Subject: Peroxide disinfection robot for our hire fleet

Hello,

We hire out equipment to clean rooms and laboratories. We need a mobile robot that finds its own way round an empty room, disinfects it with hydrogen peroxide, then clears the air so that people can return. It must not leave benches wet. We want 200 a year. Hirers knock these units about and seldom read instructions, so damaged outside panels must be replaceable one by one, and the battery must come out with the unit standing on its wheels. It is an upper-middle product: price matters, but a failed hire costs us more.

Everything included, it may be 500 mm wide, 750 mm long and 1,350 mm high, and weigh 100 kg without liquid. It should turn on the spot, travel at 0.7 m/s or more, climb 1:12 ramps and cross 8 mm door sills. On a level floor the red button must stop it within 400 mm, and shut off heat and dosing. One person must be able to wheel it when the battery is flat. Someone will shove the handle forwards with 150 N while the wheels are stuck at a sill; it must not go over.

It takes our 2.2 litre bottle, 2.7 kg full. If that empties inside, even on a ramp, nothing may reach the floor or the electrics. An open bottle door, a leak or a lack of air must stop dosing without relying on software. Staff should be able to turn the outlet towards any side of the room by hand.

One charge must treat and clear a 100 m³ room, and recharging may take 5 hours. Our low floor docks press on two contacts at the front, centred 102 and 126 mm above the floor.

You build special machines in small runs. We will not pay for hard moulds for anything larger than an A4 sheet, and your fitters work with hand tools and simple jigs.

Regards,
Fleet manager

The designer's answer:

**What the brief asks of the base**

I budget 75 kg empty. The pieces as drawn add up to about 84 kg, so I size with that, or 86.8 kg with a full bottle. On a 1:12 ramp the slope takes 71 N, rolling 17 N and a gentle start at 0.5 m/s² 43 N: 131 N in all. The other cases are 150 N at a handle 1,000 mm up, a whole bottle spilt inside, and a stop from full speed.

**Turning on the spot**

Two drive wheels sit at mid-length, with four castors round them. The furthest point, the screen's lower corner, then swings at about 380 mm. With the drive axle back at the rear castors it would swing at about 570 mm.

Each wheel is a bought 150 mm servo hub motor. A geared motor beside the wheel would have only 46 mm between the battery tray and the wheel carrier. Two motors at their rated 5.5 N·m give 2 × 5.5 / 0.075 = 147 N, against the 131 N needed; their peak is 400 N. The driver limits speed to 0.8 m/s, or 102 rpm; the motors could reach 190. On its springs a tyre carries 273 N at most, 26 mm from the carrier. With a side force of half that at the tread, 75 mm below the axle, the flatted, hollow axle sees 17.3 N·m, or about 44 MPa. Even tripled by the notch where the flats begin, that is 132 MPa, against a yield of about 305 for normalised C45 this thick.

**Keeping the tyres down**

At the foot of a ramp the castors bridge a dip of up to 9.4 mm, and rigid drive wheels would hang in it. So each wheel carrier slides 10 mm up and down on two 12 mm rods in PTFE-lined bushes.

Four springs of 2.5 mm wire, with 14 coils, give 1.88 N/mm each. Pressed from 136 to 83 mm, each pushes with 100 N. In a full dip they still give 324 N, and the wheel units weigh 71 N. At a friction of 0.5 that is 198 N of grip, or 162 N after bush drag. Springs twice as stiff with the same preload would leave about 132 N, no margin over the ramp's 131 N.

**Seeing all round under a tower**

A scanner on the roof would miss low obstacles. One scanner at the front, low down, sees about 255 degrees. I put one in a 28 mm slot at each end of the base, and carry the tower on two aluminium pillars in the closed neck between the slots. Sensors under the band above each slot look down for steps.

The 150 N push puts 118 N·m on the pillars' feet. Shared by two pillars with bolts 56 mm apart, that is about 1.1 kN a bolt, which is light for M8: even in soft stainless it yields only at 7.7 kN.

**Making dry vapour**

Cold fog needs less power, but its droplets settle and wet the benches. I flash the liquid on a hot aluminium floor instead. At 10 g/min this takes about 430 W of a 600 W heating sleeve. A 400 W heater warms 25 m³/h of air by some 48 K to carry the vapour off. It leaves through 270 mm² of slots at about 25 m/s, from a nozzle that turns by hand on one O-ring.

Afterwards a fan drives about 115 m³/h through a catalyst. Simply waiting would save it, but would leave the clearing time to the room.

The bottle stands in a pan with a 12 mm rim, over a tray that holds 2.8 litres level and about 2.3 on the ramp. A shelf below, with gaskets over fuses, contactor and main switch, is a second guard.

**Materials and processes at 200 a year**

Moulds for the tower's covers are ruled out by size. They are thermoformed from 3 mm ABS on one-sided tools and trimmed on a router, so they need draft and even walls. The skirts must stand upright, so they are laser-cut and bent hot. Only the screen pod and the hatch, both under A4, are injection moulded. Small blocks are sawn or printed in ABS, so that they weld to the covers with solvent.

The floor plate and castor bridges are 6 mm steel, laser-cut and powder coated, low down where weight helps. The top plate and deck are 6 mm aluminium. The tower frame stands among peroxide, so it is welded 304 stainless tube and sheet. Pillars and wheel carriers are milled for their bores and threads.

**Power, stopping and lines**

A 48 V, 40 Ah pack lies low between the wheels. The red button's two channels open the heater and drive contactor and cut the 24 V for pump and fans. A second path disables the servo driver and drops the brakes. The hatch switch, leak sensor and air pressure switch each block the pump's driver by wiring. A small separate battery lifts the brakes while a button under the handle is held.

The heavy 48 V leads are single cores, led through grommets. The tower's 24 V supply and its buttons are wired through the left pillar, and screen, router, docking camera and range sensors through the right, with a connector on each. Peroxide is dosed through PTFE lines; the drain and air hoses are silicone.

**Building and opening it**

The base is built upwards from the floor plate. A clamp holds the top plate against 400 N of spring force while it is screwed on. The base stays on blocks until the tower is equipped, because below 48 kg the springs would lift it off its castors. Frame, vapour parts, covers and roof follow.

Two flush screws release each skirt. With the rear one off and two more screws out, the battery slides out backwards on its tray.

**Check against the brief**

- Size: met. 445 mm wide over the corner pads, about 675 long from screen to handle, 1,205 high. The longer base may add 75 mm to the length at most.
- Mass: met at about 84 kg, though over my own 75 kg budget.
- Turning and speed: met, on the spot and at 0.8 m/s, though only 0.4 m/s down a ramp.
- Ramp: met by calculation. Each brake holds 4 N·m against 2.7.
- 8 mm sill: to be tested. The drive wheels need a friction of 0.50 to climb it from rest, all that I assume, so it wants a short run-up. From rest that leaves nothing in hand: it needs larger drive wheels or a tyre of proven higher grip.
- Stopping: met on the level. The brakes give 107 N, or 1.2 m/s²; with 0.1 s to react that is 0.34 m. Down a 1:12 ramp only 36 N are left to slow it, and from 0.8 m/s it would take about 0.85 m. So the driver keeps to 0.4 m/s unless an inertial sensor in the computer reports that the way doesn't slope down: 0.04 + 0.19 = 0.23 m, or 0.31 m if the brakes are a tenth weak. Just past the top of a ramp, before it has slowed, it can still take longer, up to that 0.85 m, so the speed at which it nears ramps has to be worked out.
- Red button and dosing interlocks: met by wiring.
- Wheeling it flat: met on the level, with about 17 N, while the small brake battery lasts: 0.8 Ah at 0.5 A, about 1.5 hours. Up a 1:12 ramp it takes 17 + 71 = 88 N. Missed from rest at an 8 mm sill: the drive wheels alone take about 237 N, and it tips at about 150 N. So it needs a loose 1:12 wedge to lay at sills.
- 150 N at the handle: missed at the worst place. I estimate that it goes over at 152 N forwards when pushed at the bar's middle, so at about 149 N on its upper edge, 20 mm higher, and at 120 N backwards. Pushed forwards, it already lifts its rear castors at about 77 N. This is the price of a tall tower on a short base. So the base must grow longer, with its castors further out at both ends, until 150 N on the bar's upper edge can't tip it either way, with a tenth in hand for my estimates. How far has to be worked out, along with more spring travel for the deeper dip.
- Bottle and spills: to be tested with water. The tray has only about 0.1 litre to spare on a ramp. What slops about in the pan would run out under the air heater's bare flange, so that sits on a 1 mm silicone gasket. The lower shelf would leak through four holes for the tower's bolts and three for cables: silicone plugs close the first, and silicone sealant fills the others round their cables.
- Dry benches: to be tested.
- Disinfecting and clearing the air: not shown. Germ kill and leftover peroxide have to be measured in a 100 m³ room, whose air the fan turns over 1.15 times an hour.
- Finding its own way: not shown. Scanners and computer are drawn, but the navigation software has to be written and tried.
- Aiming: met, all round, at a fixed 40 degrees above level.
- One room a charge: to be tested. I estimate 1,550 of 1,920 Wh. The bottle lasts about four rooms, so the battery sets the pace.
- Recharging: about 3.8 hours at 12 A, to be tested.
- Dock contacts: met, at 102 and 126 mm.
- Panels: met for single panels, but with work; missed for bonded ones. Skirts and rear cover come off directly; for most others, neighbours such as the rear cover and roof must come off first. Bonded groups, such as roof and light ring, are replaced whole. The buyer must say whether each may count as one panel.
- Battery: met. It comes out with the robot on its wheels.
- Mould limit: met. A4 is 297 × 210 mm; the hatch is about 282 × 185, the screen pod about 273 × 186.
- Price: not costed. The parts list still has to be priced for 200 a year.

The longer base, with its castors and spring travel, isn't in the model that follows. It holds up the release, and so do the question about panels and the open points above.

design.py (build123d, millimetres) builds the pieces and their assembly, and ends with product, the parts list, where each made piece names the folder of its shop programs. Its other words: bodies: what moves as one, the first standing still; joins: how the copies of a body hold; joints: a tree, each at 0 in the pose drawn; holds_by: the pair that keeps a setting, or hand, or load; flexible: thin and springy; stops: copies that meet at the end of a range; rolls: how it runs on the floor; springs: their two ends; cables: drawn only; order: each copy with the way it comes from, and how far; show: about six seconds of the product at work; along: threaded on before the wire is fixed; carries: the load of its use; yearly: how many are made in a year; spec: the ratings, loads, sizes and flows of such a product; drives: what moves each axis; tools: tool points with their payload. Part 1 of 5:

FILE: design.py
"""Mobile hydrogen peroxide disinfection robot. The screen faces -y; the round drain cover is on the +x side."""
import math
from functools import cache

from build123d import *

ON = (Align.CENTER, Align.CENTER, Align.MIN)
UNDER = (Align.CENTER, Align.CENTER, Align.MAX)
SIDES = (1, -1)
FAR = 1500  # longer than any piece
CLEAR = {3: 3.4, 4: 4.5, 5: 5.5, 6: 6.6, 8: 9}  # ISO 273 clearance holes
LOOSE, WASHER_D, WASHER_T = {4: 7, 5: 8}, {4: 12, 5: 15}, {4: 1.6, 5: 2}  # holes under heavy washers: the tower covers can be set by 1.5 each way
LEAD_IN = 0.5
INSERT_D, INSERT_L = 5, 8  # M4 heat-set insert

# Base covers
WALL, GAP = 3, 1
WIDTH, LENGTH, CORNER_R, EDGE_R = 440, 580, 50, 4
SKIRT_Z, SLOT_Z, BAND_Z, BAND_TOP = 40, 223, 251, 295
SKIRT_NOSE, SKIRT_X = 293, 219.5
DRAFT = 1.1  # band and screen pod leave their moulds by this angle
NECK_Y, SEAM_Y = 58.5, 49
SKIRT_SCREW, SKIRT_STANDOFF, SUNK_D = (180, -200), 8, 9  # two flush screws in the scanner slot, 40 in from its sides, are all that holds a skirt on; ISO 10642 M4
SHOE, SHOE_WEB, SHOE_PLAY = (16, 18), 3.5, 0.4  # a skirt's shoes slide onto the floor plate's edge: length, height
NOTCH_W, NOTCH_Z, NOTCH_SLOPE, NOTCH_CHEEK = 116, 196, 40, 10
EYE_UP, EYES = 12, [(-25, 13), (0, 6), (25, 13)]  # depth camera's windows up the slope: x, diameter
CONTACT_Z, CONTACT_PITCH, CONTACT_BEZEL, DOCK_EYE_D = 114, 24, (36, 15), 4
CONTACT_W, CONTACT_T, CONTACT_OUT, CONTACT_IN = 24, 6, 16, 8
INSULATOR = (52, 50, 9)
TANG, TANG_SCREW, CONTACT_PIN = (12, 28), 22, (2, 10, 0.4)  # a contact's tang: width, end, from the skirt's face
TERMINAL, TERMINAL_TUBE, SPRING_WASHER = (8, 1.6, 18, 4.3), (4.2, 2.6, 7), (7.6, 4.1, 0.9)  # palm: width, thickness, length overall, hole; DIN 127 B
SONAR_X, SONAR_Z, SONAR_FACE, SONAR_BODY = 126, 273.5, (45, 20), (42, 17, 18)
PORT_Z, PORT_D, PORT_HOLE, PORT_TILT, PORT_LENS = 279, 19, 16, 20, 13
PAD_Z, PAD_H, PAD_T, PAD_FRONT, PAD_SIDE = 273.5, 14, 3, 7, 33
LIDAR_Y, LIDAR_HOLE = 226, 58
SLOT_SCREW_Y = (-80, -160)

# Tower covers
TOWER_ROWS = [(255, 221, 291, 288, 49), (490, 214, 281, 290, 53), (725, 204, 264, 275, 63), (960, 191, 238, 247, 60), (1195, 175, 202, 236, 53)]  # z, half width, front, rear, front corner radius
FRONT_SEAM_Y, FRONT_SEAM_LEAN = -254, 6
REAR_SEAM_X, REAR_SEAM_LEAN = 187, 2.6
SEAM_LAP, SEAM_STRIP_L, SEAM_STRIP_UP = (12, 10), (804, 864), 4  # strips behind the front and the rear seams: lap each way, length
ROOF_R, ROOF_APEX_Y, ROOF_APEX_Z = 1240, 205, 1173  # the roof's edge, seen from the side
ROOF_CROWN, ROOF_FULL, ROOF_SQUARE = 20, 3.6, 8.5
ROOF_FRONT, ROOF_REAR, ROOF_HALF, ROOF_CORNER = -221.5, 236.5, (183.5, 177), (56, 50)  # half width and corner radius: front, rear
RING_W, STRIP_AT, STRIP_W, STRIP_T = 33, 18, 10, 2
VENT_Y, VENT_Z, VENT_PITCH, VENT_R = 66, 839, 17.6, 1.3
VENT_COLUMNS = [(0, 18, 9), (15, 16, 8), (30, 14, 7.5), (42, 12, 7), (52, 10.5, 6.5), (61, 9, 5.5), (67, 7.5, 5), (72.5, 6.5, 4.5), (77, 5.5, 4)]  # offset, hole width, height
COVER_Y, COVER_Z, COVER_D = 6, 425, 90
HATCH_W, HATCH_H, HATCH_Z, HATCH_R = 188, 284, 605, 30
SCOOP_R, SCOOP_ABOVE, SCOOP_DEEP = 160, 31, 13
PANEL_W, PANEL_H, PANEL_Z, PANEL_R = 319, 90, 377, 18
BUTTON_X, BUTTON_Z, BUTTON_D, LAMP_UP, LAMP_D = 36, 771, 16, 15, 3
STOP_HEAD, STOP_FLUTES = (22, 6), 18  # head: diameter, how far out it begins
SCREEN_Y, SCREEN_Z, SCREEN_TILT = -301, 969, 46
SCREEN_W, SCREEN_H, SCREEN_T, SCREEN_R, SCREEN_BACK = 260, 163, 8, 11, (200, 100, 14)
POD_RIM, POD_R, POD_BROW_R, POD_BROW, POD_BACK, POD_LEDGE = 3.5, 15, 9, 12, -205, 10
POD_SLOT, POD_SLOT_AT = (92, 5), (26, 5)  # reaches the screen's keys: up the side, under the rim
POD_WAY, POD_WAY_Z = (120, 70), 912
POD_FILLET, SCREEN_EDGE_R = 1, 1.5  # the pod's inside corners (more would sink at the ledge's root), and the rear edge of the screen's case
HANDLE_Z, HANDLE_X, HANDLE_OUT, HANDLE_R, HANDLE_BAR = 1000, 130, 61, 30, (15, 40, 6)
RELEASE_AT = (-95, 955)  # the brake release button under the handle: x, z
NOZZLE_Y, NOZZLE_Z, NOZZLE_RISE, RECESS_D = -10, 1177, 40, 65
SPOUT_D, SPOUT_OUT, SPOUT_FLARE, SPOUT_MOUTH, BAFFLE_D = 41, 19.5, 2, 35, 29

# Door fittings
HINGE_Z, HINGE_IN, HINGE_PIN, HINGE_PIN_L, HATCH_SWING = 497, 9, 4, 16, 90
LUG_W, LUG_HOLE, LUG_PLAY, CHEEK_W, YOKE_BAR = 3, 4.2, 0.6, 10, (22, 12, 8)  # bar: behind the pins, deep, high
MAGNET_D, MAGNET_T, MAGNET_BOSS, MAGNET_IN = 10, 3, 13.5, 13
CATCH, CATCH_STEP, CATCH_Z = (33, 26, 10), 3.5, 690
LATCH_PUSH, LATCH_FLANGE, LATCH_L, REED_L, LATCH_BLOCK_T = 3, (12, 1), 46, 26, 20  # the touch latch trips after 1.5 of this push
LATCH_FOOT = (32, 60, 4)
STAY_Z, STAY_D, STAY_HOLE, STAY_AT, STAY_BIGHT = 665, 1.5, 2, (9, 15), (-180, 566)  # hole: beside the latch, behind the wall; bight: y, z
CUP_D, CUP_FLANGE, CUP_DEEP, DRAIN_NOSE = 56, 110, 40, 16
REAR_SCREW_X, REAR_SCREW_Z, BACKING, BACKING_Z = 100, (342, 1041), (280, 72, 3), 1018

# Chassis
TAP_DRILL, TAP_RUNOUT = {3: 2.5, 4: 3.3, 5: 4.2, 6: 5, 8: 6.8}, 3
PLATE, SHEET, BEND_R = 6, 2, 2
FLOOR_Z, BRIDGE_Z, TOP_Z, DECK_Z = 48, 96, 206, BAND_Z + WALL + GAP  # undersides
FLOOR, TOP, DECK = (425, 572, 43), (384, 508, 30), (428, 568, 44)  # width, length, corner radius
BRIDGE_FROM, REAR_BRIDGE_TO = 112, 266
POST_D, POST_THREAD, POST_AT = 16, 16, [(183, -122), (42, -243), (183, 122), (75, 122), (75, 246)]  # the last two guide the battery tray in
PILLAR_X, PILLAR_W, PILLAR_L, PILLAR_R = 147, 84, 84, 6
FRAME_X, TOWER_BOLT_Y, TOWER_THREAD, DOWEL_D, DOWEL_L, DOWEL_IN = 125, 28, 18, 6, 24, 10
WAY_X, WAY_D, DECK_BOLT_Y = 165, 32, 30  # the cable way up each pillar
LEAD_WAY = (84, 20)  # the ways for the 48 V leads, inside the pillars
BLOCK_W, BLOCK_H, BOND = 25, 15, 0.1
BLOCKS = {"Base block": (24, 13, 0), "Foot block": (40, 30, 1.8), "Waist block": (40, 30, 2.7), "Side block": (40, 30, 4), "Brow block": (40, 30, 8.5)}  # length, wall to hole, the wall's lean
SKIRT_BLOCK, BAND_BLOCK, PANEL_BLOCK_Y = (60, 100), (60, 150), 25  # x on the end wall, y on the side wall
FOOT_BLOCK_X, FOOT_BLOCK_Y, BROW_BLOCK_X, SIDE_BLOCK_Y = 104, (-180, 200), 72, (-100, 130)

# Wheels
WHEEL_X, WHEEL_D, TYRE_W, TYRE_R = 168, 150, 42, 5
REAR_CASTOR, FRONT_CASTOR, CASTOR_TURNS = (128, 193), (144, -222), (-125, 92, 90, 88)
CASTOR_D, CASTOR_W, CASTOR_TREAD, CASTOR_TRAIL = 75, 62, 21, 20
CASTOR_PLATE, CASTOR_HOLES, CASTOR_RACE, CASTOR_PIN, CASTOR_AXLE, CASTOR_WELL = (60, 2.5), 46, (34, 9), (10, 42), 6, 132
RIM_D, RIM_WALL, HUB_END, AIR_GAP_D, STACK, POLES, SLOTS = 120, 5, 4, 104, 22, 30, 27
COIL, STATOR_YOKE, STATOR_WEB, HUB_BEARING, HUB_SEAL = (96, 74, 28), 66, (4, -5), (35, 10), 28  # web: thickness, place; 6003 bearings
BRAKE, BRAKE_LINING, BRAKE_LIFT = (64, 45), 1.5, 0.15
HUB_BOSS, POLE_RING = HUB_BEARING[0] + 2 * HUB_END, (51, 3)  # the encoder's target on the cover's bearing boss: diameter, thickness
STATOR_SEAT, LEAD_HOLE, LEAD_WINDOW = 20, (6, 3), (20, 8)  # the leads leave the axle by a cross hole (diameter, place) and pass the stator's web
AXLE_D, AXLE_FLATS, AXLE_BORE, AXLE_OUT = 17, 14, 8, 3
CIRCLIP_GROOVE, CIRCLIP, CIRCLIP_LUG = (16.2, 1.1), (2.3, 1), (3.4, 3.8, 1.7)  # DIN 471; lug: width, height, hole

# Suspension
ROD_X, ROD_Y, ROD_D, TRAVEL = 127, 52, 12, 10
ROD_SEAT = (12.04, 3)  # milled in floor plate and top plate
CARRIER, CARRIER_DROP, CARRIER_R = (30, 132, 50), 5, 5
CAP_L, CAP_T, CAP_SCREW = 46, 12, (7.5, 15)
BUSH, BUSH_FLANGE = (14, 15), (20, 1)  # plain bush 12 x 14 x 15 in an H7 seat
STOP_D, STOP_T = 20, 5
SPRING_D, SPRING_WIRE, SPRING_COILS, SPRING_FREE = 26, 2.5, 14, 136  # two press each drive wheel down with 200 N; long and soft, so that it keeps its grip in a dip
GUIDE_D, GUIDE_FLANGE = 20, (30, 3)

# Battery and sensors
BATTERY, BATTERY_Y, BATTERY_WAY, BATTERY_PAD = (126, 300, 139), 25, (134, 310), 3
TRAY_LIP, TRAY_TONGUE, TRAY_TAIL, TAIL_SCREW = 22, 112, (50, 282), (14, 262)  # the tail ends in a grip: width, y
STRAP_X, STRAP_W, STRAP_FOOT, STRAP_STUD, STUD_L = 42, 25, 28, 17, 10
KEEPER_HEAD, KEEPER_NECK, KEEPER_OUT = (20, 3.6), (10, 2.4), 15  # the tray's nose slides under its head: diameter, height
PACK_PLUG, PACK_PLAY, PACK_PITCH, PACK_PIN = (50, 16, 20), 0.6, 5, (6, 30)
PACK_SOCKET, PACK_GAP, PACK_SCREW_X = (58, 32, 28), 4, 36
FLOOR_EYE_Y, FLOOR_EYE, FLOOR_EYE_DIP, FLOOR_EYE_SPIGOT, FLOOR_EYE_LEAD = 274, (24, 20, 7), 30, (16, 8), (48, 20)
LIDAR_BODY, LIDAR_HEAD, LIDAR_HOLES = (56, 15), (52, 26), 40
LIDAR_SHEET, LIDAR_FOOT, LIDAR_SCREW, LIDAR_WAY = 3, 60, (20, 45), (58, 70)
DEPTH_CAMERA = (72, 18, 18)
EAR, PLUG, PLUG_PITCH, SIDE_PLUG_Z, SWITCH_KNOB = (12, 18, 2), (10, 9, 6), 14, 25, (32, 8, 24)
UNITS = {"Computer": (120, 90, 40, 8), "Servo driver": (120, 96, 31, 7), "Converter": (110, 48, 32, 3), "Main switch": (56, 50, 57, 2), "Fuse block": (104, 36, 36, 7), "Contactor": (76, 36, 42, 5),
         "Safety relay": (58, 30, 46, 4), "Router": (90, 60, 22, 1), "Heater relay": (90, 45, 28, 6), "Pressure switch": (44, 36, 22, 3), "Speaker": (50, 50, 22, 1),
         "Brake battery": (100, 44, 48, 3), "Precharge unit": (56, 30, 28, 2)}  # length, width, height, sockets
UNIT_AT = {"Computer": (105, -180), "Servo driver": (135, 191), "Converter": (-160, 191), "Main switch": (-60, -215), "Fuse block": (-52, 215), "Contactor": (66, 215), "Safety relay": (0, -215),
           "Router": (25, -95), "Heater relay": (85, -30), "Pressure switch": (-92, 124), "Speaker": (0, -190), "Brake battery": (-109, 191), "Precharge unit": (88, -62)}  # on the plate that carries each
LENGTHWISE = ("Servo driver", "Converter", "Brake battery", "Precharge unit")  # they lie along y, beside the battery's way
BULKHEAD, BULKHEAD_PIN = (30, 24, 25), 6  # diameter, below and above the deck
SOUND_SLOT, SOUND_SLOT_Y = (60, 18), -186  # in the floor plate, under the speaker
BOARD_T, STANDOFF, BOARD_HOLE_IN, SOCKET_IN = 1.6, 8, 5, 7
BASE_BOARD, BASE_BOARD_AT = (124, 84), (-105, -180)
BASE_SOCKETS = {"tower": (-42, 1), "supply": (-24, 1), "button": (-1, 1), "sonar": (13, 1), "computer": (27, 1), "relay": (43, 1),
                "driver": (-36, -1), "battery": (-20, -1), "rear floor": (-2, -1), "front floor": (16, -1)}  # x, which long edge
PROCESS_BOARD, PROCESS_BOARD_AT = (140, 90), (-50, 0)
PROCESS_SOCKETS = {"supply": (-50, -1), "hatch": (-34, -1), "level": (-25, -1), "pump": (-13, -1), "blower": (1, -1), "probe": (13, -1), "heaters": (25, -1), "leak": (37, -1), "flow": (48, -1),
                   "light": (-20, 1), "gas": (0, 1), "fan": (20, 1)}

# Tower frame
TUBE, TUBE_WALL, TUBE_R, TUBE_VENT, FRAME_Y = 25, 1.5, 3, (4, 150), (-150, 170)
FOOT_W, FOOT_T = 40, 8
SHELF_Z = (320, 500, 1060)  # undersides
SHELVES = [(210, -279, 276, 45), (150, -263, 195, 0), (176, -215, 220, 52)]  # half width, front, rear, corner radius
RIM_H, CABLE_COLLAR = 12, (45, 1.5)  # the wet shelf is a pan; the collar round its cable hole is as high as its rim
ARM_Z, ARM_X, ARM_W = 690, (118, 186), 45  # four arms hold the side shells at mid height
FLANGE_W, FLANGE_H = 230, 36
CLINCH = {3: (4.2, 0.9, 6.3, 1.5), 4: (5.4, 0.9, 7.9, 2), 5: (6.4, 0.9, 8.7, 2)}  # clinch nuts: shank, its length, body, its height
SHELF_PIN = (4, 30, 0.8)  # spring pins set the shelves' heights for welding: diameter, length, wall
FUSE_WINDOW_Y, FUSE_WINDOW, FUSE_GASKET, FUSE_COVER, FUSE_SCREW = 220, (200, 48, 6), (216, 64, 14), (216, 90, 14), (60, 38)
SWITCH_SEAL = (50, 38)  # between the main switch and the bottom shelf: outside, bore
FOAM_T, STAND = 3, (7.1, 4)  # clinch stand-offs, 2 proud of their sheet, let the screws squeeze this foam by a third
CABLE_HOLE, STRIP_HOLE = (70, 120), (-90, -60)
GROMMET, LEAD_GROMMET, LOOM_GROMMET = (6, 10, 14), (12, 16, 19), (28, WAY_D, 38)  # bore, groove, flange
SIDE_PLATE_L, BOARD_PLATE_H, BOARD_PLATE_Z, FAN_PLATE_H = 330, 140, 975, 150

# Vapour generator
TRAY_Y, TRAY, TRAY_FLANGE, TRAY_T, TRAY_DRAFT, TRAY_SCREW = -93, (182, 256, 58), (224, 284), 2, 4, (105, 120)  # it holds 2.8 l, and the whole bottle on a ramp; the shelf's rim keeps what slops up in a stop
TRAY_GASKET, TRAY_MOUTH, SUMP = (202, 280, 24), (190, 264, 19), (160, 28, 3)  # drain and leak sensor lie in the sump
GRATING, DRIP_WINDOW = (11, 8, 92), (-90, 176, 28)  # in the wet shelf; slots: number, width, length; window: y, width, length
DRAIN_AT, LEAK_AT, DRAIN_HOLE, DRAIN_BORE = (66, -160), (-66, -160), 10.5, 5
BOTTLE_Y, BOTTLE, BOTTLE_R, BOTTLE_NECK, BOTTLE_CAP, CAP_PORT = -160, (130, 98, 195), 15, (40, 22), (50, 20), 10
GRIP, GRIP_BAR = (30, 96), (12, 20)  # the bottle's handle: room for the hand, section
REST_H, REST_LEG, REST_SLOT, BELT_Z, BELT_W, BELT_T = 268, 48, (5, 27), 625, 25, 1.5
PUMP_X, PUMP_Z, PUMP_HEAD, PUMP_MOTOR, PUMP_FLANGE, PUMP_SCREW_X, PUMP_PORT_X = 62, 735, (44, 30), (42, 40), (68, 46), 29, 10
BLOWER_Z, BLOWER_OUTLET, SCROLL, BLOWER_FOOT, BLOWER_SCREW, BLOWER_INLET, BLOWER_MOTOR, FILTER = 392, 42, (124, 50), (120, 80, 2), (52, 33), (50, 12), (44, 25), (70, 80)
HEATER_D, HEATER_H, HEATER_SPIGOT, HEATER_SCREW_X, SOCKET, NIPPLE = 56, 95, 40, 37, 15, (4, 8)  # nipple: diameter, length
HEATER_GASKET_T = 1
THROAT_Z, TAP_Z = 76, (70, 86)  # the heater's bore narrows from 36 to 20 between two pressure taps: 300 Pa at 25 m3/h, none without flow
HOSE_WALL, HOSE_GRIP, HOT_HOSE, AIR_HOSE, CLIP = 4, 0.5, (25, 45), (32, 35), (9, 0.7)  # hoses: bore, bend radius; clip: width, thickness
HOSE_JOG = (10, 640, 720)  # the air hose passes outside the wet shelf's rim: offset, from and to z
TAIL_THREAD, TAIL_DRILL, TAIL_HEX, TAIL_L, TAIL_BORE = (26.441, 1.814, 12), 24.5, (32, 9), 40, 20  # G3/4: diameter, pitch, length
DUCT_D, DUCT_WALL, DUCT_FLANGE_D, DUCT_SCREW_X, DUCT_IN, LAGGING_T = 40, 1.5, 76, 30, 11, 6
END_ROOM, SOCKET_PLAY = 2, 0.3  # the collar sits on the duct's upper end; the lower end has room to slide in its O-ring as it warms
DUCT_RING, DUCT_GLAND, LID_GLAND_IN, COLLAR_GLAND_IN = (40, 2.5), (44, 3.15), 5, 15  # gland: diameter, width
CHAMBER_D, CHAMBER_H, CHAMBER_BORE, CHAMBER_FLOOR, CHAMBER_THREAD = 110, 70, 86, 18, 10
SPACER_D, SPACER_H, SPACER_CIRCLE, LID_CIRCLE = 8, 30, 80, 98
LID_T, LID_SPIGOT, LID_RING, LID_GROOVE = 16, 9, (82, 2.5), 3.15
LID_OUTLET_Y, LID_INLET_Y, FEED_AT, FEED_L, CUTOUT_AT = -18, 26, (30, 4), 50, (-28, -12)  # from the chamber's axis
SLEEVE_T, SLEEVE_H, CASE_D, CASE_H, CASE_WALL, CASE_LEAD_Z, INSULATION_TOP, PROBE_L = 5, 50, 150, 131, 1.5, 17, 10, 16
COLLAR_D, COLLAR_H, COLLAR_TOP, COLLAR_CUP, COLLAR_BORE, COLLAR_SOCKET = 63, 60, 1169, (59, 6), 37.3, 24
SET_SCREW_L, SET_SCREW_UP = 10, 7
SPIGOT_D, SPIGOT_L, SPIGOT_ROOT, SPIGOT_GROOVES, NOZZLE_RING = 37, 28, 33.7, [(11, 4.4), (21, 2.65)], (34, 2)  # grooves: set screw, O-ring; the ring goes in with PFPE grease
STEM_FLANGE, STEM_SEAT, BAFFLE_SEAT, BAFFLE_WEB, NOZZLE_BORE, NOZZLE_PAST, PRESS = (45, 2), (32, 4.5), (37, 4.5), 20, 27, 4, 0.05  # web: degrees between the slots' ends
FAN, FAN_HOLES, FAN_BORE, FAN_HUB, FAN_STRUT = (120, 38), 105, 115, 54, 4.5
INTAKE_D, INTAKE_WALL, INTAKE_FLANGE, STUB_X, STUB_L, GAS_PROBE = 110, 2, (124, 5), -162, 20, (24, 60, 55)  # probe: diameter, length outside and inside the tube
CASSETTE, CELL, MESH, VENT_FLANGE, GASKET_T, GASKET_GAP, GASKET_W = 134, 10, (176, 168, 1), (202, 194, 31), 8, 5.7, 12

# Roof seals and light
LAP = (25, 55)  # the clear lap strip's edges, from the roof's rim
RIM_SEAL_W, RIM_SEAL_T, RIM_GAP = 8, 6, 4  # the shells' upper edges are trimmed parallel to the light ring, so the seal is squeezed by a third all round
LIGHT_SHELF, LIGHT_DEPTH = (9, 60), 23  # its edges from the roof's rim, and its face under the roof's
LIGHT_POST_D, LIGHT_POST_IN, LIGHT_POST_X, LIGHT_POST_Y = 12, 42, 90, (-110, 10, 130)
COLLAR_FLANGE, FLANGE_DOWN, ROOF_SEAT_D, COLLAR_SEAL_T, COLLAR_SEAL_GAP = (78, 4), 8, 82, 4, 2.8

# Levels that follow from the sizes above
AXLE_Z = WHEEL_D / 2
FLOOR_TOP, BRIDGE_TOP, PILLAR_Z, DECK_TOP = (z + PLATE for z in (FLOOR_Z, BRIDGE_Z, TOP_Z, DECK_Z))
POST_L, SLEEVE_L, ROD_L, PILLAR_H = TOP_Z - BRIDGE_TOP, BRIDGE_Z - FLOOR_TOP, TOP_Z - FLOOR_TOP + 2 * ROD_SEAT[1], DECK_Z - PILLAR_Z
BATTERY_Z, PACK_Z = FLOOR_TOP + SHEET, BRIDGE_TOP + PACK_SOCKET[2] / 2
CARRIER_Z = AXLE_Z - CARRIER_DROP
CARRIER_TOP = CARRIER_Z + CARRIER[2]
AXLE_CAP_Z = AXLE_Z - AXLE_FLATS / 2 - CAP_T
GROOVE = (AXLE_D + 0.1, CARRIER_DROP + AXLE_FLATS / 2)
SPRING_L = TOP_Z - GUIDE_FLANGE[1] - CARRIER_TOP
GUIDE_L = TOP_Z - CARRIER_TOP - BUSH_FLANGE[1] - TRAVEL - STOP_T
UPRIGHT_L = SHELF_Z[2] - DECK_TOP - FOOT_T
FRAME_MID = sum(FRAME_Y) / 2
WET_Z, ATTIC_Z = SHELF_Z[1] + SHEET, SHELF_Z[2] + SHEET
HEATER_Z = WET_Z + HEATER_GASKET_T
LID_Z = WET_Z + SPACER_H + CHAMBER_H
DUCT_Z = LID_Z + LID_T - DUCT_IN
DUCT_L = COLLAR_TOP - COLLAR_H + COLLAR_SOCKET - DUCT_Z
REST_Y, CHAMBER_Y = BOTTLE_Y + BOTTLE[1] / 2, NOZZLE_Y - LID_OUTLET_Y
HEATER_Y = CHAMBER_Y + LID_INLET_Y + 2 * HOT_HOSE[1]
AIR_Y = HEATER_Y - BLOWER_OUTLET  # the axes of blower, intake tube and fan
HOT_HOSE_Z, STUB_Z = LID_Z + LID_T + TAIL_HEX[1], VENT_Z - INTAKE_D / 2 - END_ROOM - STUB_L
FILTER_X = -SCROLL[1] / 2 - FILTER[1]
STEM_Z = COLLAR_TOP - COLLAR_CUP[1]
TRAY_TOP, FUSE_COVER_Z = WET_Z - STAND[1], SHELF_Z[0] + STAND[1]


FLIP = Rot(180, 0, 0)
UPRIGHT = Rot(90, 0, 0)  # turns a piece's z to the front


def tapped(places, d, deep):
    """Blind threads in the piece that is being built, down from each place, with the tap drill's hole beyond them."""
    with Locations(*places):
        Cylinder(d / 2, deep, align=UNDER, mode=Mode.SUBTRACT)
        Cylinder(TAP_DRILL[d] / 2, deep + TAP_RUNOUT, align=UNDER, mode=Mode.SUBTRACT)


def bent_section(points, thick, radius):
    """A bent sheet seen along its bends. The points follow one face; the metal lies to their left."""
    face = [Vector(point) for point in points]
    ways = [(b - a).normalized() for a, b in zip(face, face[1:])]
    turns = list(zip([ways[0], *ways], [*ways, ways[-1]]))
    back = [point + Vector(0, 0, thick).cross(a + b) / (1 + a.dot(b)) for point, (a, b) in zip(face, turns)]
    with BuildSketch() as section:
        Polygon(*face, *back[::-1], align=None)
        for near, far, (a, b) in list(zip(face, back, turns))[1:-1]:
            inner, outer = (far, near) if a.cross(b).Z > 0 else (near, far)
            fillet(section.vertices().sort_by_distance(inner)[0], radius)
            fillet(section.vertices().sort_by_distance(outer)[0], radius + thick)
    return section.sketch


def tan(angle):
    return math.tan(math.radians(angle))


def sin(angle):
    return math.sin(math.radians(angle))


def cos(angle):
    return math.cos(math.radians(angle))


def corners(x, y):
    return [(a * x, b * y) for a in SIDES for b in SIDES]


def holes(points, d):
    """Round holes in the sketch that is being drawn."""
    with Locations(*points):
        Circle(d / 2, mode=Mode.SUBTRACT)


def turned(*profile):
    """A solid of revolution about z through (diameter, z) points."""
    with BuildPart() as piece:
        with BuildSketch(Plane.XZ):
            Polygon(*[(d / 2, z) for d, z in profile], align=None)
        revolve(axis=Axis.Z)
    return piece.part


def ring(outer, inner, high, z=0):
    return turned((inner, z), (outer, z), (outer, z + high), (inner, z + high))


# ---------------------------------------------------------------- the skin

@cache
def tower(inset=0):
    """The tower's body, inset from its outer face. It runs on past the covers' ends."""
    with BuildPart() as body:
        for z, half, front, rear, radius in TOWER_ROWS:
            with BuildSketch(Plane.XY.offset(z)) as row:
                with Locations((0, (rear - front) / 2)):
                    Rectangle(2 * (half - inset), front + rear - 2 * inset)
                fillet(row.vertices().group_by(Axis.Y)[0], radius - inset)
                fillet(row.vertices().group_by(Axis.Y)[-1], CORNER_R - inset)
        loft()
    return body.part


@cache
def wall_at(way, along, z):
    """A place on the tower's outer face: z outward, y up the wall."""
    out = Vector({"front": (0, -1), "rear": (0, 1), "right": (1, 0), "left": (-1, 0)}[way])
    start = Vector(0, along, z) if out.X else Vector(along, 0, z)
    point, normal = max(tower().find_intersection_points(Axis(start, out)), key=lambda hit: hit[0].dot(out))
    return Plane(point, Vector(0, 0, 1).cross(out), normal).location


def roof_edge(y):
    return ROOF_APEX_Z - ROOF_R + math.sqrt(ROOF_R ** 2 - (y - ROOF_APEX_Y) ** 2)


def roof_point(x, y, depth):
    """The roof is a cushion on the arc of its edge."""
    def high(x, y):
        across, along = 2 * x / sum(ROOF_HALF), (2 * y - ROOF_REAR - ROOF_FRONT) / (ROOF_REAR - ROOF_FRONT)
        crown = ROOF_CROWN * (1 - along / 1.7)
        return roof_edge(y) + crown * (1 - (abs(across) ** ROOF_SQUARE + abs(along) ** ROOF_SQUARE) ** (ROOF_FULL / ROOF_SQUARE))
    normal = Vector(high(x - 1, y) - high(x + 1, y), high(x, y - 1) - high(x, y + 1), 2).normalized()
    return Vector(x, y, high(x, y)) - normal * depth


@cache
def roof_face(depth):
    """The roof's face, or a face so deep below it."""
    steps, past = 16, 16
    half, front, long = ROOF_HALF[0] + past, ROOF_FRONT - past, ROOF_REAR - ROOF_FRONT + 2 * past
    net = [[roof_point(half * (2 * i / steps - 1), front + long * k / steps, depth) for i in range(steps + 1)] for k in range(steps + 1)]
    return Face.make_surface_from_array_of_points(net, tol=0.02)


@cache
def dome(depth=0):
    """All that lies under that face."""
    return Solid.extrude(roof_face(depth), (0, 0, -200))


@cache
def over_rim():
    """All that lies over the shells' upper edges."""
    return Solid.extrude(roof_face(WALL + RIM_GAP), (0, 0, 200))


def roof_plan(inset):
    with BuildSketch() as plan:
        front, rear = (half - inset for half in ROOF_HALF)
        Polygon((-front, ROOF_FRONT + inset), (front, ROOF_FRONT + inset), (rear, ROOF_REAR - inset), (-rear, ROOF_REAR - inset), align=None)
        fillet(plan.vertices().group_by(Axis.Y)[0], max(ROOF_CORNER[0] - inset, STRIP_W))
        fillet(plan.vertices().group_by(Axis.Y)[-1], max(ROOF_CORNER[1] - inset, STRIP_W))
    return plan.sketch


def roof_layer(plan, top, bottom):
    with BuildPart() as layer:
        extrude(plan, amount=FAR, dir=(0, 0, 1))
        add(dome(top), mode=Mode.INTERSECT)
        add(dome(bottom), mode=Mode.SUBTRACT)
    return layer.part


def wall_patch(outline, plane):
    """The part of the tower's wall inside an outline that is drawn on a middle plane."""
    with BuildPart() as patch:
        extrude(plane * outline, amount=LENGTH, dir=plane.z_dir)
        add(tower(), mode=Mode.INTERSECT)
        add(tower(WALL), mode=Mode.SUBTRACT)
    return patch.part


def door_outline(w, h, z, radius):
    with BuildSketch() as outline:
        with Locations((0, z)):
            RectangleRounded(w, h, radius)
    return outline.sketch


@cache
def vent_outline():
    with BuildSketch() as vent:
        for k, (offset, w, h) in enumerate(VENT_COLUMNS):
            with BuildSketch(mode=Mode.PRIVATE) as diamond:
                Polygon((w / 2, 0), (0, h / 2), (-w / 2, 0), (0, -h / 2), align=None)
                fillet(diamond.vertices(), VENT_R)
            with Locations(*{(VENT_Y + side * offset, VENT_Z) for side in SIDES}):
                with GridLocations(0, VENT_PITCH, 1, len(VENT_COLUMNS) - k):
                    add(diamond.sketch)
    return vent.sketch


FRONT_SEAM = Plane((0, FRONT_SEAM_Y, BAND_TOP), (1, 0, 0), (0, -cos(FRONT_SEAM_LEAN), sin(FRONT_SEAM_LEAN)))
REAR_SEAMS = [Plane((side * REAR_SEAM_X, 0, BAND_TOP), (0, 1, 0), (side * cos(REAR_SEAM_LEAN), 0, sin(REAR_SEAM_LEAN))) for side in SIDES]
SCREEN = Pos(0, SCREEN_Y, SCREEN_Z) * Rot(SCREEN_TILT, 0, 0)
NOTCH = Pos(0, -SKIRT_NOSE, NOTCH_Z) * Rot(NOTCH_SLOPE, 0, 0) * Pos(0, EYE_UP)
HINGE = wall_at("front", 0, HINGE_Z) * Pos(0, 0, -HINGE_IN)
STOP_BUTTON, POWER_BUTTON = wall_at("front", -BUTTON_X, BUTTON_Z), wall_at("front", BUTTON_X, BUTTON_Z)
HATCH_MAGNETS = [wall_at("front", side * (HATCH_W / 2 - MAGNET_IN), CATCH_Z) * Rot(0, 0, 90 - 90 * side) for side in SIDES]
PANEL_MAGNETS = [wall_at("front", side * (PANEL_W / 2 - MAGNET_IN), PANEL_Z) * Rot(0, 0, 90 - 90 * side) for side in SIDES]
VENTS = [wall_at(way, VENT_Y, VENT_Z) for way in ("right", "left")]
DRAIN = wall_at("right", COVER_Y, COVER_Z)
COVER_MAGNETS = [Pos(side * (COVER_D / 2 - MAGNET_BOSS / 2 - 2 * GAP), 0) for side in SIDES]
BACKING_AT, RELEASE_BUTTON = wall_at("rear", 0, BACKING_Z), wall_at("rear", *RELEASE_AT)
REAR_SCREWS = [wall_at("rear", side * REAR_SCREW_X, REAR_SCREW_Z[0]) for side in SIDES] + [BACKING_AT * Pos(side * REAR_SCREW_X, REAR_SCREW_Z[1] - BACKING_Z) for side in SIDES]
HANDLE_SCREWS = [BACKING_AT * Pos(side * HANDLE_X, HANDLE_Z - BACKING_Z) for side in SIDES]


def side_outline():
    """Side shells and rear cover seen from the side: above the band and behind the front seam."""
    with BuildSketch() as outline:
        seam, foot = FRONT_SEAM_Y + GAP, BAND_TOP + GAP
        Polygon((seam, foot), (LENGTH, foot), (LENGTH, FAR), (seam + (FAR - foot) * tan(FRONT_SEAM_LEAN), FAR), align=None)
    return outline.sketch


def front_openings():
    return [door_outline(HATCH_W, HATCH_H, HATCH_Z, HATCH_R), door_outline(PANEL_W, PANEL_H, PANEL_Z, PANEL_R), door_outline(*POD_WAY, POD_WAY_Z, PANEL_R)]


def front_holes():
    return [(STOP_BUTTON, BUTTON_D + 0.5), (POWER_BUTTON, BUTTON_D + 0.5), (POWER_BUTTON * Pos(0, LAMP_UP), LAMP_D + 0.1)]


def rear_holes():
    return [(place, LOOSE[5]) for place in REAR_SCREWS] + [(place, CLEAR[6]) for place in HANDLE_SCREWS] + [(RELEASE_BUTTON, BUTTON_D + 0.5)]


def pierce(places):
    """Holes square to the wall of the piece that is being built."""
    for place, d in places:
        with Locations(place):
            Cylinder(d / 2, 4 * WALL, mode=Mode.SUBTRACT)


def make_front_shell():
    with BuildPart() as shell:
        add(tower())
        add(tower(WALL), mode=Mode.SUBTRACT)
        split(bisect_by=FRONT_SEAM)
        split(bisect_by=Plane.XY.offset(BAND_TOP + GAP))
        add(over_rim(), mode=Mode.SUBTRACT)
        for opening in front_openings():
            extrude(Plane.XZ * opening, amount=LENGTH, mode=Mode.SUBTRACT)
        pierce(front_holes())
    return shell.part


@cache
def side_shell():
    with BuildPart() as shell:
        add(wall_patch(side_outline(), Plane.YZ))
        split(bisect_by=REAR_SEAMS[0])
        add(over_rim(), mode=Mode.SUBTRACT)
        extrude(Plane.YZ.offset(VENTS[0].position.X - 4 * WALL) * vent_outline(), amount=7 * WALL, dir=(1, 0, 0), clean=False, mode=Mode.SUBTRACT)
    return shell.part


def make_right_shell():
    with BuildPart() as shell:
        add(side_shell())
        with BuildSketch(Plane.YZ):
            with Locations((COVER_Y, COVER_Z)):
                Circle(COVER_D / 2)
        extrude(amount=WIDTH, mode=Mode.SUBTRACT)
    return shell.part


def make_left_shell():
    return other_hand(side_shell())


def make_rear_cover():
    with BuildPart() as cover:
        add(wall_patch(side_outline(), Plane.YZ.offset(-LENGTH / 2)))
        for seam in REAR_SEAMS:
            split(bisect_by=seam.offset(-GAP), keep=Keep.BOTTOM)
        add(over_rim(), mode=Mode.SUBTRACT)
        pierce(rear_holes())
    return cover.part


@cache
def lapped_front(inset):
    """The tower's body ahead of the front seam. It runs straight on behind the seam, so that the front shell's strips slide in."""
    with BuildPart() as body:
        add(tower(inset))
        split(bisect_by=FRONT_SEAM)
        extrude(body.faces().filter_by(FRONT_SEAM).sort_by(SortBy.AREA)[-1], amount=CORNER_R, dir=(0, 1, 0))
    return body.part


def seam_strip(body, seam, lap, long):
    """It lies behind a seam. The seam's place has x outward and y up along it."""
    with BuildPart() as strip:
        with Locations(seam * Pos(0, SEAM_STRIP_UP)):
            Box(LENGTH, long, 2 * lap, align=(Align.MIN, Align.MIN, Align.CENTER))
        add(body(WALL + BOND), mode=Mode.INTERSECT)
        add(body(2 * WALL + BOND), mode=Mode.SUBTRACT)
    return strip.part


def other_hand(piece):
    with BuildPart() as other:
        add(piece)
        mirror(about=Plane.YZ, mode=Mode.REPLACE)
    return other.part


@cache
def make_right_front_strip():  # bonded to the front shell, it backs the side shell's edge
    return seam_strip(lapped_front, FRONT_SEAM.location, SEAM_LAP[0], SEAM_STRIP_L[0])


def make_left_front_strip():
    return other_hand(make_right_front_strip())


@cache
def make_right_rear_strip():  # bonded to the side shell, it backs the rear cover's edge
    return seam_strip(tower, REAR_SEAMS[0].location, SEAM_LAP[1], SEAM_STRIP_L[1])


def make_left_rear_strip():
    return other_hand(make_right_rear_strip())


def make_roof():
    with BuildSketch() as plan:
        add(roof_plan(RING_W + GAP / 2))
        holes([(0, NOZZLE_Y)], RECESS_D)
    return roof_layer(plan.sketch, 0, WALL)


def make_light_ring():
    return roof_layer(roof_plan(0) - roof_plan(RING_W), 0, WALL)


def make_led_strip():  # stuck on the light shelf, it shines up at the ring from 18 below
    return roof_layer(roof_plan(STRIP_AT) - roof_plan(STRIP_AT + STRIP_W), LIGHT_DEPTH - STRIP_T, LIGHT_DEPTH)


def light_shelf_opening():
    with BuildSketch() as opening:
        add(roof_plan(LIGHT_SHELF[1]))
        with Locations(*[(0, y) for y in SADDLE_Y]):
            RectangleRounded(SADDLE[0] + 2 * STRIP_W, SADDLE[1] + 2 * GAP, STRIP_W)
    return opening.sketch


def make_light_shelf():  # with the white shells it makes the channel in which the light mixes
    return roof_layer(roof_plan(LIGHT_SHELF[0]) - light_shelf_opening(), LIGHT_DEPTH, LIGHT_DEPTH + WALL)


LIGHT_POST_L = LIGHT_DEPTH - 2 * WALL - 3 * BOND


def make_light_post():  # ten hang the light shelf under the lap strip
    with BuildPart() as post:
        Cylinder(LIGHT_POST_D / 2, LIGHT_POST_L, align=ON)
    return post.part


def make_lap_strip():  # bonded all round under the joint of roof and light ring
    return roof_layer(roof_plan(LAP[0]) - roof_plan(LAP[1]), WALL, 2 * WALL)


def make_rim_seal():  # stuck under the light ring; the shells' edges sink 2 into it
    return roof_layer(roof_plan(2 * BOND) - roof_plan(2 * BOND + RIM_SEAL_W), WALL, WALL + RIM_SEAL_T)


def make_roof_seat():  # bonded under the roof, it presses the seal onto the collar's flange
    with BuildPart() as seat:
        with Locations((0, NOZZLE_Y)):
            add(ring(ROOF_SEAT_D, RECESS_D, COLLAR_H, COLLAR_TOP - FLANGE_DOWN + COLLAR_SEAL_GAP))
        add(dome(WALL), mode=Mode.INTERSECT)
    return seat.part


def make_collar_seal():
    return ring(COLLAR_FLANGE[0], RECESS_D, COLLAR_SEAL_T)


def pod_body(inset=0):
    """The wedge, inset from its sides."""
    wide, half = (size / 2 + POD_RIM - inset for size in (SCREEN_W, SCREEN_H))
    chin = (SCREEN * Pos(0, -half)).position
    brow = (SCREEN * Pos(0, SCREEN_H / 2 + POD_RIM - inset / sin(SCREEN_TILT - POD_BROW))).position
    foot, crown = Vector(0, POD_BACK, chin.Z - (POD_BACK - chin.Y) / tan(SCREEN_TILT - DRAFT)), Vector(0, POD_BACK, brow.Z + (POD_BACK - brow.Y) * tan(POD_BROW))
    with BuildPart() as body:
        with BuildSketch(Plane.YZ):
            Polygon(*[(point.Y, point.Z) for point in (chin, foot, crown, brow)], align=None)
        extrude(amount=SCREEN_W, both=True)
        for side in SIDES:
            split(bisect_by=Plane(SCREEN * Pos(side * wide, 0) * Rot(0, side * (90 - DRAFT), 0)), keep=Keep.BOTTOM)
        for middle, radius in (((chin + foot) / 2, POD_R), ((brow + crown) / 2, POD_BROW_R)):
            fillet([body.edges().sort_by_distance(middle + (side * wide, 0, 0))[0] for side in SIDES], radius - inset)
    return body.part


def screen_seat():
    """The recess that takes the screen, and the opening inside its ledge."""
    with BuildPart() as seat:
        with BuildSketch(Plane(SCREEN)):
            RectangleRounded(SCREEN_W + GAP, SCREEN_H + GAP, SCREEN_R + GAP / 2)
        extrude(amount=SCREEN_T, dir=-SCREEN.z_axis.direction, taper=DRAFT)
        fillet(seat.faces().sort_by(SCREEN.z_axis)[0].edges(), POD_FILLET)
        with BuildSketch(Plane(SCREEN)):
            RectangleRounded(SCREEN_W - 2 * POD_LEDGE, SCREEN_H - 2 * POD_LEDGE, SCREEN_R)
        extrude(amount=SCREEN_T + WALL, dir=-SCREEN.z_axis.direction, taper=DRAFT)
    return seat.part


def pod_hollow():
    """The room behind the screen's ledge. It follows the recess round its corners, so the wall stays even."""
    with BuildPart() as ledge:
        with BuildSketch(Plane(SCREEN)):
            RectangleRounded(SCREEN_W + 2 * WALL, SCREEN_H + 2 * WALL, SCREEN_R + WALL)
        extrude(amount=SCREEN_T + WALL, dir=-SCREEN.z_axis.direction, taper=DRAFT)
        fillet(ledge.faces().sort_by(SCREEN.z_axis)[0].edges(), POD_FILLET + WALL)
    with BuildPart() as hollow:
        add(pod_body(WALL))
        add(ledge.part, mode=Mode.SUBTRACT)
        fillet(hollow.edges(Select.NEW), POD_FILLET)
    return hollow.part


KEY_SLOT = SCREEN * Pos(SCREEN_W / 2, POD_SLOT_AT[0], -POD_SLOT_AT[1])


def make_screen_pod():
    with BuildPart() as pod:
        add(pod_body())
        for hollow in (pod_hollow(), tower(), screen_seat()):
            add(hollow, mode=Mode.SUBTRACT)
        with Locations(KEY_SLOT):
            Box(4 * POD_RIM, *POD_SLOT, mode=Mode.SUBTRACT)
    return pod.part


def magnet_bosses(places):
    """Bosses behind the door that is being built, each with a magnet's pocket."""
    high = CATCH_STEP + WALL / 4
    with Locations(*[place * Pos(0, 0, -WALL - CATCH_STEP) for place in places]):
        Cone(MAGNET_BOSS / 2, MAGNET_BOSS / 2 + high * tan(DRAFT), high, align=ON)
        Cylinder(MAGNET_D / 2 + 0.1, MAGNET_T, align=ON, mode=Mode.SUBTRACT)


def door_prism(w, h, z, radius, gap, magnets):
    """A door's outline, carried through the wall the way that its magnets point."""
    plane = Plane(wall_at("front", 0, z).position, (1, 0, 0), magnets[0].z_axis.direction)
    with BuildPart() as prism:
        with BuildSketch(plane):
            RectangleRounded(w - 2 * gap, h / plane.y_dir.Z - 2 * gap, radius - gap)
        extrude(amount=2 * SCOOP_DEEP, both=True)
    return prism.part


SCOOP = wall_at("front", 0, HATCH_Z + HATCH_H / 2) * Pos(0, SCOOP_ABOVE, SCOOP_R - SCOOP_DEEP) * Rot(0, -90, 0)
LUGS = [Plane((wall_at("front", side * (HATCH_W / 2 - 2 * GAP - LUG_W / 2), z) * Pos(0, 0, -HINGE_IN)).position, (1, 0, 0), HATCH_MAGNETS[0].z_axis.direction).location
        for z in (HINGE_Z, STAY_Z) for side in SIDES]  # two for the pins, two for the stays

def hatch_moulding():
    lug_r = HINGE_IN - WALL - GAP
    with BuildPart() as lug:
        with BuildSketch(Plane.XY.offset(HINGE_IN - WALL + GAP / 2)):
            Rectangle(LUG_W, 2 * lug_r)
        extrude(amount=2 * lug_r + 1.5 * GAP, dir=(0, 0, -1), taper=DRAFT)
        fillet(lug.edges().filter_by(Axis.X).group_by(Axis.Z)[0], lug_r - LEAD_IN)
    with BuildPart() as hatch:
        with Locations(SCOOP):
            Sphere(SCOOP_R + WALL)
        add(tower(WALL / 2), mode=Mode.INTERSECT)
        add(tower() - tower(WALL))
        add(door_prism(HATCH_W, HATCH_H, HATCH_Z, HATCH_R, 1.5 * GAP, HATCH_MAGNETS), mode=Mode.INTERSECT)
        with Locations(SCOOP):
            Sphere(SCOOP_R, mode=Mode.SUBTRACT)
        magnet_bosses(HATCH_MAGNETS)
        with Locations(*LUGS):
            add(lug.part)
    return hatch.part


def make_hatch():
    with BuildPart() as hatch:
        add(hatch_moulding())
        pierce([(lug * Rot(0, 90, 0), LUG_HOLE) for lug in LUGS])
    return hatch.part


def make_hatch_yoke():  # its cheeks carry the pins, and the hatch's tail stops on its bar
    behind, deep, high = YOKE_BAR
    wall, inner = HINGE_IN - WALL, HATCH_W / 2
    with BuildPart() as yoke:
        with Locations((0, high / 2 - wall, -behind)):
            Box(2 * (inner + CHEEK_W), high, deep, align=UNDER)
        for side in SIDES:
            with Locations((side * (inner + CHEEK_W / 2), 0, wall)):
                Box(CHEEK_W, 4 * CHEEK_W, 2 * wall, align=UNDER)
                with Locations((0, high - wall - CHEEK_W)):  # it passes under the wet shelf
                    Box(CHEEK_W, 2 * CHEEK_W, wall + behind + deep, align=UNDER)
            with Locations((side * (inner + CHEEK_W), 0, wall)):
                Box(2 * CHEEK_W, 4 * CHEEK_W, WALL, align=UNDER)
            with Locations(Pos(side * inner, 0) * Rot(0, 90, 0)):
                Cylinder(HINGE_PIN, 4 * GAP - 2 * LUG_PLAY)
                Cylinder(HINGE_PIN / 2 + 0.05, 2 * CHEEK_W, mode=Mode.SUBTRACT)
    return yoke.part


def door_block(thick, step):
    """Bonded beside an opening, it reaches behind the door's boss."""
    long, wide, _ = CATCH
    with BuildPart() as block:
        with Locations((long / 2 - MAGNET_D, 0, -WALL)):
            Box(long, wide, thick, align=UNDER)
        with Locations((0, 0, -WALL)):
            Box(2 * MAGNET_IN, wide, step, align=UNDER, mode=Mode.SUBTRACT)
    return block.part


def make_catch_block():  # the lower panel closes on its magnet
    with BuildPart() as block:
        add(door_block(CATCH[2], MAGNET_T))
        Cylinder(MAGNET_D / 2 + 0.1, WALL + 2 * MAGNET_T, align=UNDER, mode=Mode.SUBTRACT)
    return block.part


def make_latch_block():  # holds the touch latch or the reed switch, and the end of a stay
    (long, wide, thick), heel = LATCH_FOOT, CATCH[0] - MAGNET_D
    with BuildPart() as block:
        add(door_block(LATCH_BLOCK_T, CATCH_STEP + LATCH_PUSH + LATCH_FLANGE[1]))
        with Locations((MAGNET_IN + long / 2, 0, -WALL)):
            Box(long, wide, thick, align=UNDER)
        with BuildSketch(Plane.XZ):
            Polygon((heel, -WALL - thick), (heel, -WALL - LATCH_BLOCK_T), (MAGNET_IN + long, -WALL - thick), align=None)
        extrude(amount=CATCH[1] / 2, both=True)
        Hole(MAGNET_D / 2 + 0.1)
        with Locations(Pos(STAY_AT[0], 0, -WALL - STAY_AT[1]) * Rot(90, 0, 0)):
            Hole(STAY_HOLE / 2)
    return block.part


def make_lower_panel():  # pressed at its upper edge, it tips out over its two magnets; so does the round cover
    with BuildPart() as panel:
        with BuildSketch():
            RectangleRounded(PANEL_W - 2 * GAP, PANEL_H - 2 * GAP, PANEL_R - GAP)
        extrude(amount=WALL)
    return panel.part


def make_round_cover():
    with BuildPart() as cover:
        Cylinder(COVER_D / 2 - GAP, WALL, align=UNDER)
        chamfer(cover.edges().sort_by(Axis.Z)[-1], LEAD_IN)
        magnet_bosses(COVER_MAGNETS)
    return cover.part


def make_drain_cup():
    seat = -WALL - CATCH_STEP
    with BuildPart() as cup:
        add(turned((CUP_FLANGE, -WALL), (COVER_D, -WALL), (COVER_D, seat), (CUP_D, seat), (CUP_D, -CUP_DEEP), (LEAD_GROMMET[1], -CUP_DEEP), (LEAD_GROMMET[1], -CUP_DEEP - TRAY_T),
                   (CUP_D + 2 * WALL, -CUP_DEEP - TRAY_T), (CUP_D + 2 * WALL, -WALL - CATCH[2]), (CUP_FLANGE, -WALL - CATCH[2])))
        with Locations(*[place * Pos(0, 0, seat) for place in COVER_MAGNETS]):
            Cylinder(MAGNET_D / 2 + 0.1, MAGNET_T, align=UNDER, mode=Mode.SUBTRACT)
    return cup.part


def make_handle():
    with BuildPart() as handle:
        with BuildLine(Plane.XZ):
            FilletPolyline((-HANDLE_X, 0), (-HANDLE_X, HANDLE_OUT), (HANDLE_X, HANDLE_OUT), (HANDLE_X, 0), radius=HANDLE_R)
        with BuildSketch(Plane.XY):
            with Locations((-HANDLE_X, 0)):
                RectangleRounded(*HANDLE_BAR)
        sweep()
        tapped([Pos(side * HANDLE_X, 0) * FLIP for side in SIDES], 6, POST_THREAD)
    return handle.part


def lidar_slot():
    """It runs out through the neck, so that a skirt slides off past its lidar."""
    with BuildSketch() as slot:
        with Locations((0, -LIDAR_Y - LIDAR_HOLE / 2)):
            RectangleRounded(LIDAR_HOLE, LIDAR_Y, EDGE_R, align=(Align.CENTER, Align.MIN))
    return slot.sketch


SKIRT_SCREWS, SLOT_SCREWS = [(side * SKIRT_SCREW[0], SKIRT_SCREW[1]) for side in SIDES], [(0, y) for y in SLOT_SCREW_Y]
SKIRT, SKIRT_TOP, NECK_TOP = Pos(0, WALL - SKIRT_NOSE, 0) * UPRIGHT, Pos(0, 0, SLOT_Z - WALL), BAND_Z - GAP / 2


def make_rear_skirt():
    """Flat sheet, bent hot round its two corners, so its wall is even and stands without draft. It lies on the inside of its nose."""
    half, long = SKIRT_X - WALL, SKIRT_NOSE - WALL - SEAM_Y - GAP / 2
    with BuildPart() as skirt:
        extrude(Plane.XZ.offset(-NECK_TOP) * bent_section([(-half, -long), (-half, 0), (half, 0), (half, -long)], WALL, CORNER_R - WALL), amount=NECK_TOP - SKIRT_Z, dir=(0, -1, 0))
        with Locations(SKIRT.inverse() * Pos(0, -NECK_Y, SLOT_Z)):  # the scanner slot
            Box(LENGTH, LENGTH, BAND_Z - SLOT_Z, align=(Align.CENTER, Align.MAX, Align.MIN), mode=Mode.SUBTRACT)
    return skirt.part


def slot_floor(half, nose, screws):
    """A sheet that floors the scanner slot, and is bent up at its neck."""
    neck = WALL - NECK_Y
    with BuildPart() as floor:
        extrude(Plane.YZ * bent_section([(nose, 0), (neck, 0), (neck, NECK_TOP - SLOT_Z + WALL)], WALL, WALL), amount=half, both=True)
        with Locations(*[(x, y, WALL) for x, y in screws]):
            CounterSinkHole(CLEAR[4] / 2, SUNK_D / 2, WALL, 90)
    return floor.part


def make_rear_skirt_top():  # solvent-welded flush into the skirt
    with BuildPart() as top:
        add(slot_floor(SKIRT_X - WALL - BOND, WALL + BOND - SKIRT_NOSE, SKIRT_SCREWS))
        fillet(top.edges().filter_by(Axis.Z).group_by(Axis.Y)[0], CORNER_R - WALL - BOND)
        extrude(lidar_slot(), amount=PILLAR_H, mode=Mode.SUBTRACT)
    return top.part


def make_slot_cover():  # it stays on the top plate, and fills the skirt's slot flush from the lidar to the neck
    return slot_floor((LIDAR_HOLE - GAP) / 2, LIDAR_HOLE / 2 - LIDAR_Y, SLOT_SCREWS)


def make_skirt_shoe():
    (long, high), half, lead = SHOE, PLATE / 2, 3 * LEAD_IN
    with BuildPart() as shoe:
        Box(long, BLOCK_W, high, align=(Align.MIN, Align.CENTER, Align.CENTER))
        with Locations((SHOE_WEB, 0, half)):
            Box(long, BLOCK_W, PLATE + SHOE_PLAY, align=(Align.MIN, Align.CENTER, Align.MAX), mode=Mode.SUBTRACT)
        jaws = shoe.faces().filter_by(Plane.XY).sort_by(Axis.Z)[1:3]
        chamfer([edge for jaw in jaws for edge in jaw.edges().sort_by(Axis.X)[1:]], lead)
    return shoe.part


def contact_outline(play=0):
    with BuildSketch() as outline:
        with GridLocations(0, CONTACT_PITCH, 1, 2):
            SlotOverall(CONTACT_BEZEL[0] + play, CONTACT_BEZEL[1] + play)
    return outline.sketch


CONTACTS = Pos(0, -SKIRT_NOSE, CONTACT_Z) * Rot(90, 0, 0)


def make_front_skirt():
    with BuildPart() as skirt:
        add(make_rear_skirt())
        with BuildSketch():
            with Locations((0, CONTACT_Z)):
                add(contact_outline(GAP / 2))
                Circle(DOCK_EYE_D / 2)
            with Locations((0, NOTCH_Z + WALL * tan(NOTCH_SLOPE))):
                Rectangle(NOTCH_W, NOTCH_W, align=(Align.CENTER, Align.MIN))
        extrude(amount=WALL, mode=Mode.SUBTRACT)
    return skirt.part


def make_front_skirt_top():
    with BuildPart() as top:
        add(make_rear_skirt_top())
        with Locations((0, (SLOT_Z - WALL - NOTCH_Z) / tan(NOTCH_SLOPE) - SKIRT_NOSE)):
            Box(NOTCH_W, NOTCH_W, WALL, align=(Align.CENTER, Align.MAX, Align.MIN), mode=Mode.SUBTRACT)
    return top.part


def make_camera_pocket():
    """The notch's floor and cheeks, bonded into the corner between the front skirt and its top. It lies on its back."""
    with BuildPart() as pocket:
        with Locations(NOTCH.inverse() * Pos(0, WALL - SKIRT_NOSE, SLOT_Z - WALL)):
            Box(NOTCH_W + 2 * NOTCH_CHEEK, NOTCH_W, NOTCH_W, align=(Align.CENTER, Align.MIN, Align.MAX))
        split(bisect_by=Plane.XY.offset(-WALL))
        chamfer(pocket.edges().filter_by(Axis.X).group_by(Axis.Z)[0], 2 * LEAD_IN)
        Box(NOTCH_W, NOTCH_W, NOTCH_W, align=ON, mode=Mode.SUBTRACT)
        pierce([(Pos(x, 0), d) for x, d in EYES])
    return pocket.part


def band_body(inset=0, past=0):
    with BuildPart() as body:
        grow = past * tan(DRAFT) - inset
        with BuildSketch(Plane.XY.offset(BAND_TOP + past)):
            RectangleRounded(WIDTH + 2 * grow, LENGTH + 2 * grow, CORNER_R + grow)
        extrude(amount=BAND_TOP + past - BAND_Z - inset, dir=(0, 0, -1), taper=DRAFT)
        fillet(body.edges().group_by(Axis.Z)[0], max(EDGE_R - inset, WALL / 2))
    return body.part


def band_at(x, z):
    return Pos(x, (BAND_TOP - z) * tan(DRAFT) - LENGTH / 2, z) * Rot(90 + DRAFT, 0, 0)


def sonar_outline():
    with BuildSketch() as outline:
        with GridLocations(2 * SONAR_X, 0, 2, 1):
            SlotOverall(SONAR_BODY[0] + GAP / 2, SONAR_BODY[1] + GAP / 2)
    return outline.sketch


def floor_eye_outline():
    with BuildSketch() as outline:
        with Locations((0, -FLOOR_EYE_Y)):
            SlotOverall(*[size + 2 * BOND for size in FLOOR_EYE_SPIGOT])
    return outline.sketch


def make_rear_band():
    with BuildPart() as band:
        add(band_body())
        add(band_body(WALL, WALL), mode=Mode.SUBTRACT)
        split(bisect_by=Plane.XZ.offset(SEAM_Y + GAP / 2))
        extrude(band_at(0, SONAR_Z) * Rot(-DRAFT, 0, 0) * sonar_outline(), amount=2 * WALL, both=True, mode=Mode.SUBTRACT)
        extrude(Plane.XY.offset(BAND_Z) * floor_eye_outline(), amount=2 * WALL, both=True, mode=Mode.SUBTRACT)
    return band.part


def make_front_band():
    with BuildPart() as band:
        add(make_rear_band())
        pierce([(band_at(0, PORT_Z), PORT_HOLE)])
    return band.part


def make_side_panel():
    with BuildPart() as panel:
        with BuildSketch():
            RectangleRounded(2 * SEAM_Y - GAP / 2, BAND_TOP - SKIRT_Z, GAP)
        extrude(amount=WALL)
    return panel.part


def make_corner_pad():
    """It lies on z = 0 along the side, and turns down round the band's corner."""
    with BuildPart() as pad:
        extrude(Plane.XZ * bent_section([(-PAD_SIDE - CORNER_R, 0), (0, 0), (0, -PAD_FRONT - CORNER_R)], PAD_T, CORNER_R), amount=PAD_H / 2, both=True)
        tips = pad.edges().filter_by(Axis.Z).group_by(Axis.X)[0] + pad.edges().filter_by(Axis.X).group_by(Axis.Z)[0]
        fillet(tips, PAD_H / 2 - LEAD_IN)
    return pad.part


def make_camera_bezel():
    with BuildPart() as bezel:
        Cylinder(PORT_D / 2, PORT_D, align=ON)
        split(bisect_by=PORT_FACE, keep=Keep.BOTTOM)
        Cylinder(PORT_HOLE / 2 - 0.1, 2 * WALL, align=UNDER)
        Cylinder(PORT_LENS / 2 + 0.1, 2 * PORT_D, mode=Mode.SUBTRACT)
    return bezel.part


PORT_FACE = Plane(Pos(0, 0, PORT_D / 2 * tan(PORT_TILT) + GAP) * Rot(-PORT_TILT, 0, 0))


def make_dock_camera():
    with BuildPart() as camera:
        Cylinder(PORT_LENS / 2, 2 * SONAR_BODY[2])
        split(bisect_by=PORT_FACE, keep=Keep.BOTTOM)
    return camera.part


def make_sonar():
    with BuildPart() as sonar:
        with BuildSketch():
            SlotOverall(*SONAR_FACE)
        extrude(amount=GAP)
        chamfer(sonar.edges().group_by(Axis.Z)[-1], LEAD_IN)
        with BuildSketch():
            SlotOverall(*SONAR_BODY[:2])
        extrude(amount=-SONAR_BODY[2])
    return sonar.part


def make_contact_insulator():
    with BuildPart() as block:
        with BuildSketch(Plane.XY.offset(-WALL)):
            RectangleRounded(*INSULATOR[:2], EDGE_R)
        extrude(amount=-INSULATOR[2])
        extrude(contact_outline(), amount=-WALL)
        with GridLocations(0, CONTACT_PITCH, 1, 2):
            Box(CONTACT_W + 0.4, CONTACT_T + 0.4, CONTACT_IN, align=UNDER, mode=Mode.SUBTRACT)
            Box(TANG[0] + 0.4, CONTACT_T + 0.4, TANG[1], align=UNDER, mode=Mode.SUBTRACT)
    return block.part


CONTACT_PIN_Y = WALL + INSULATOR[2] + CONTACT_PIN[0] / 2
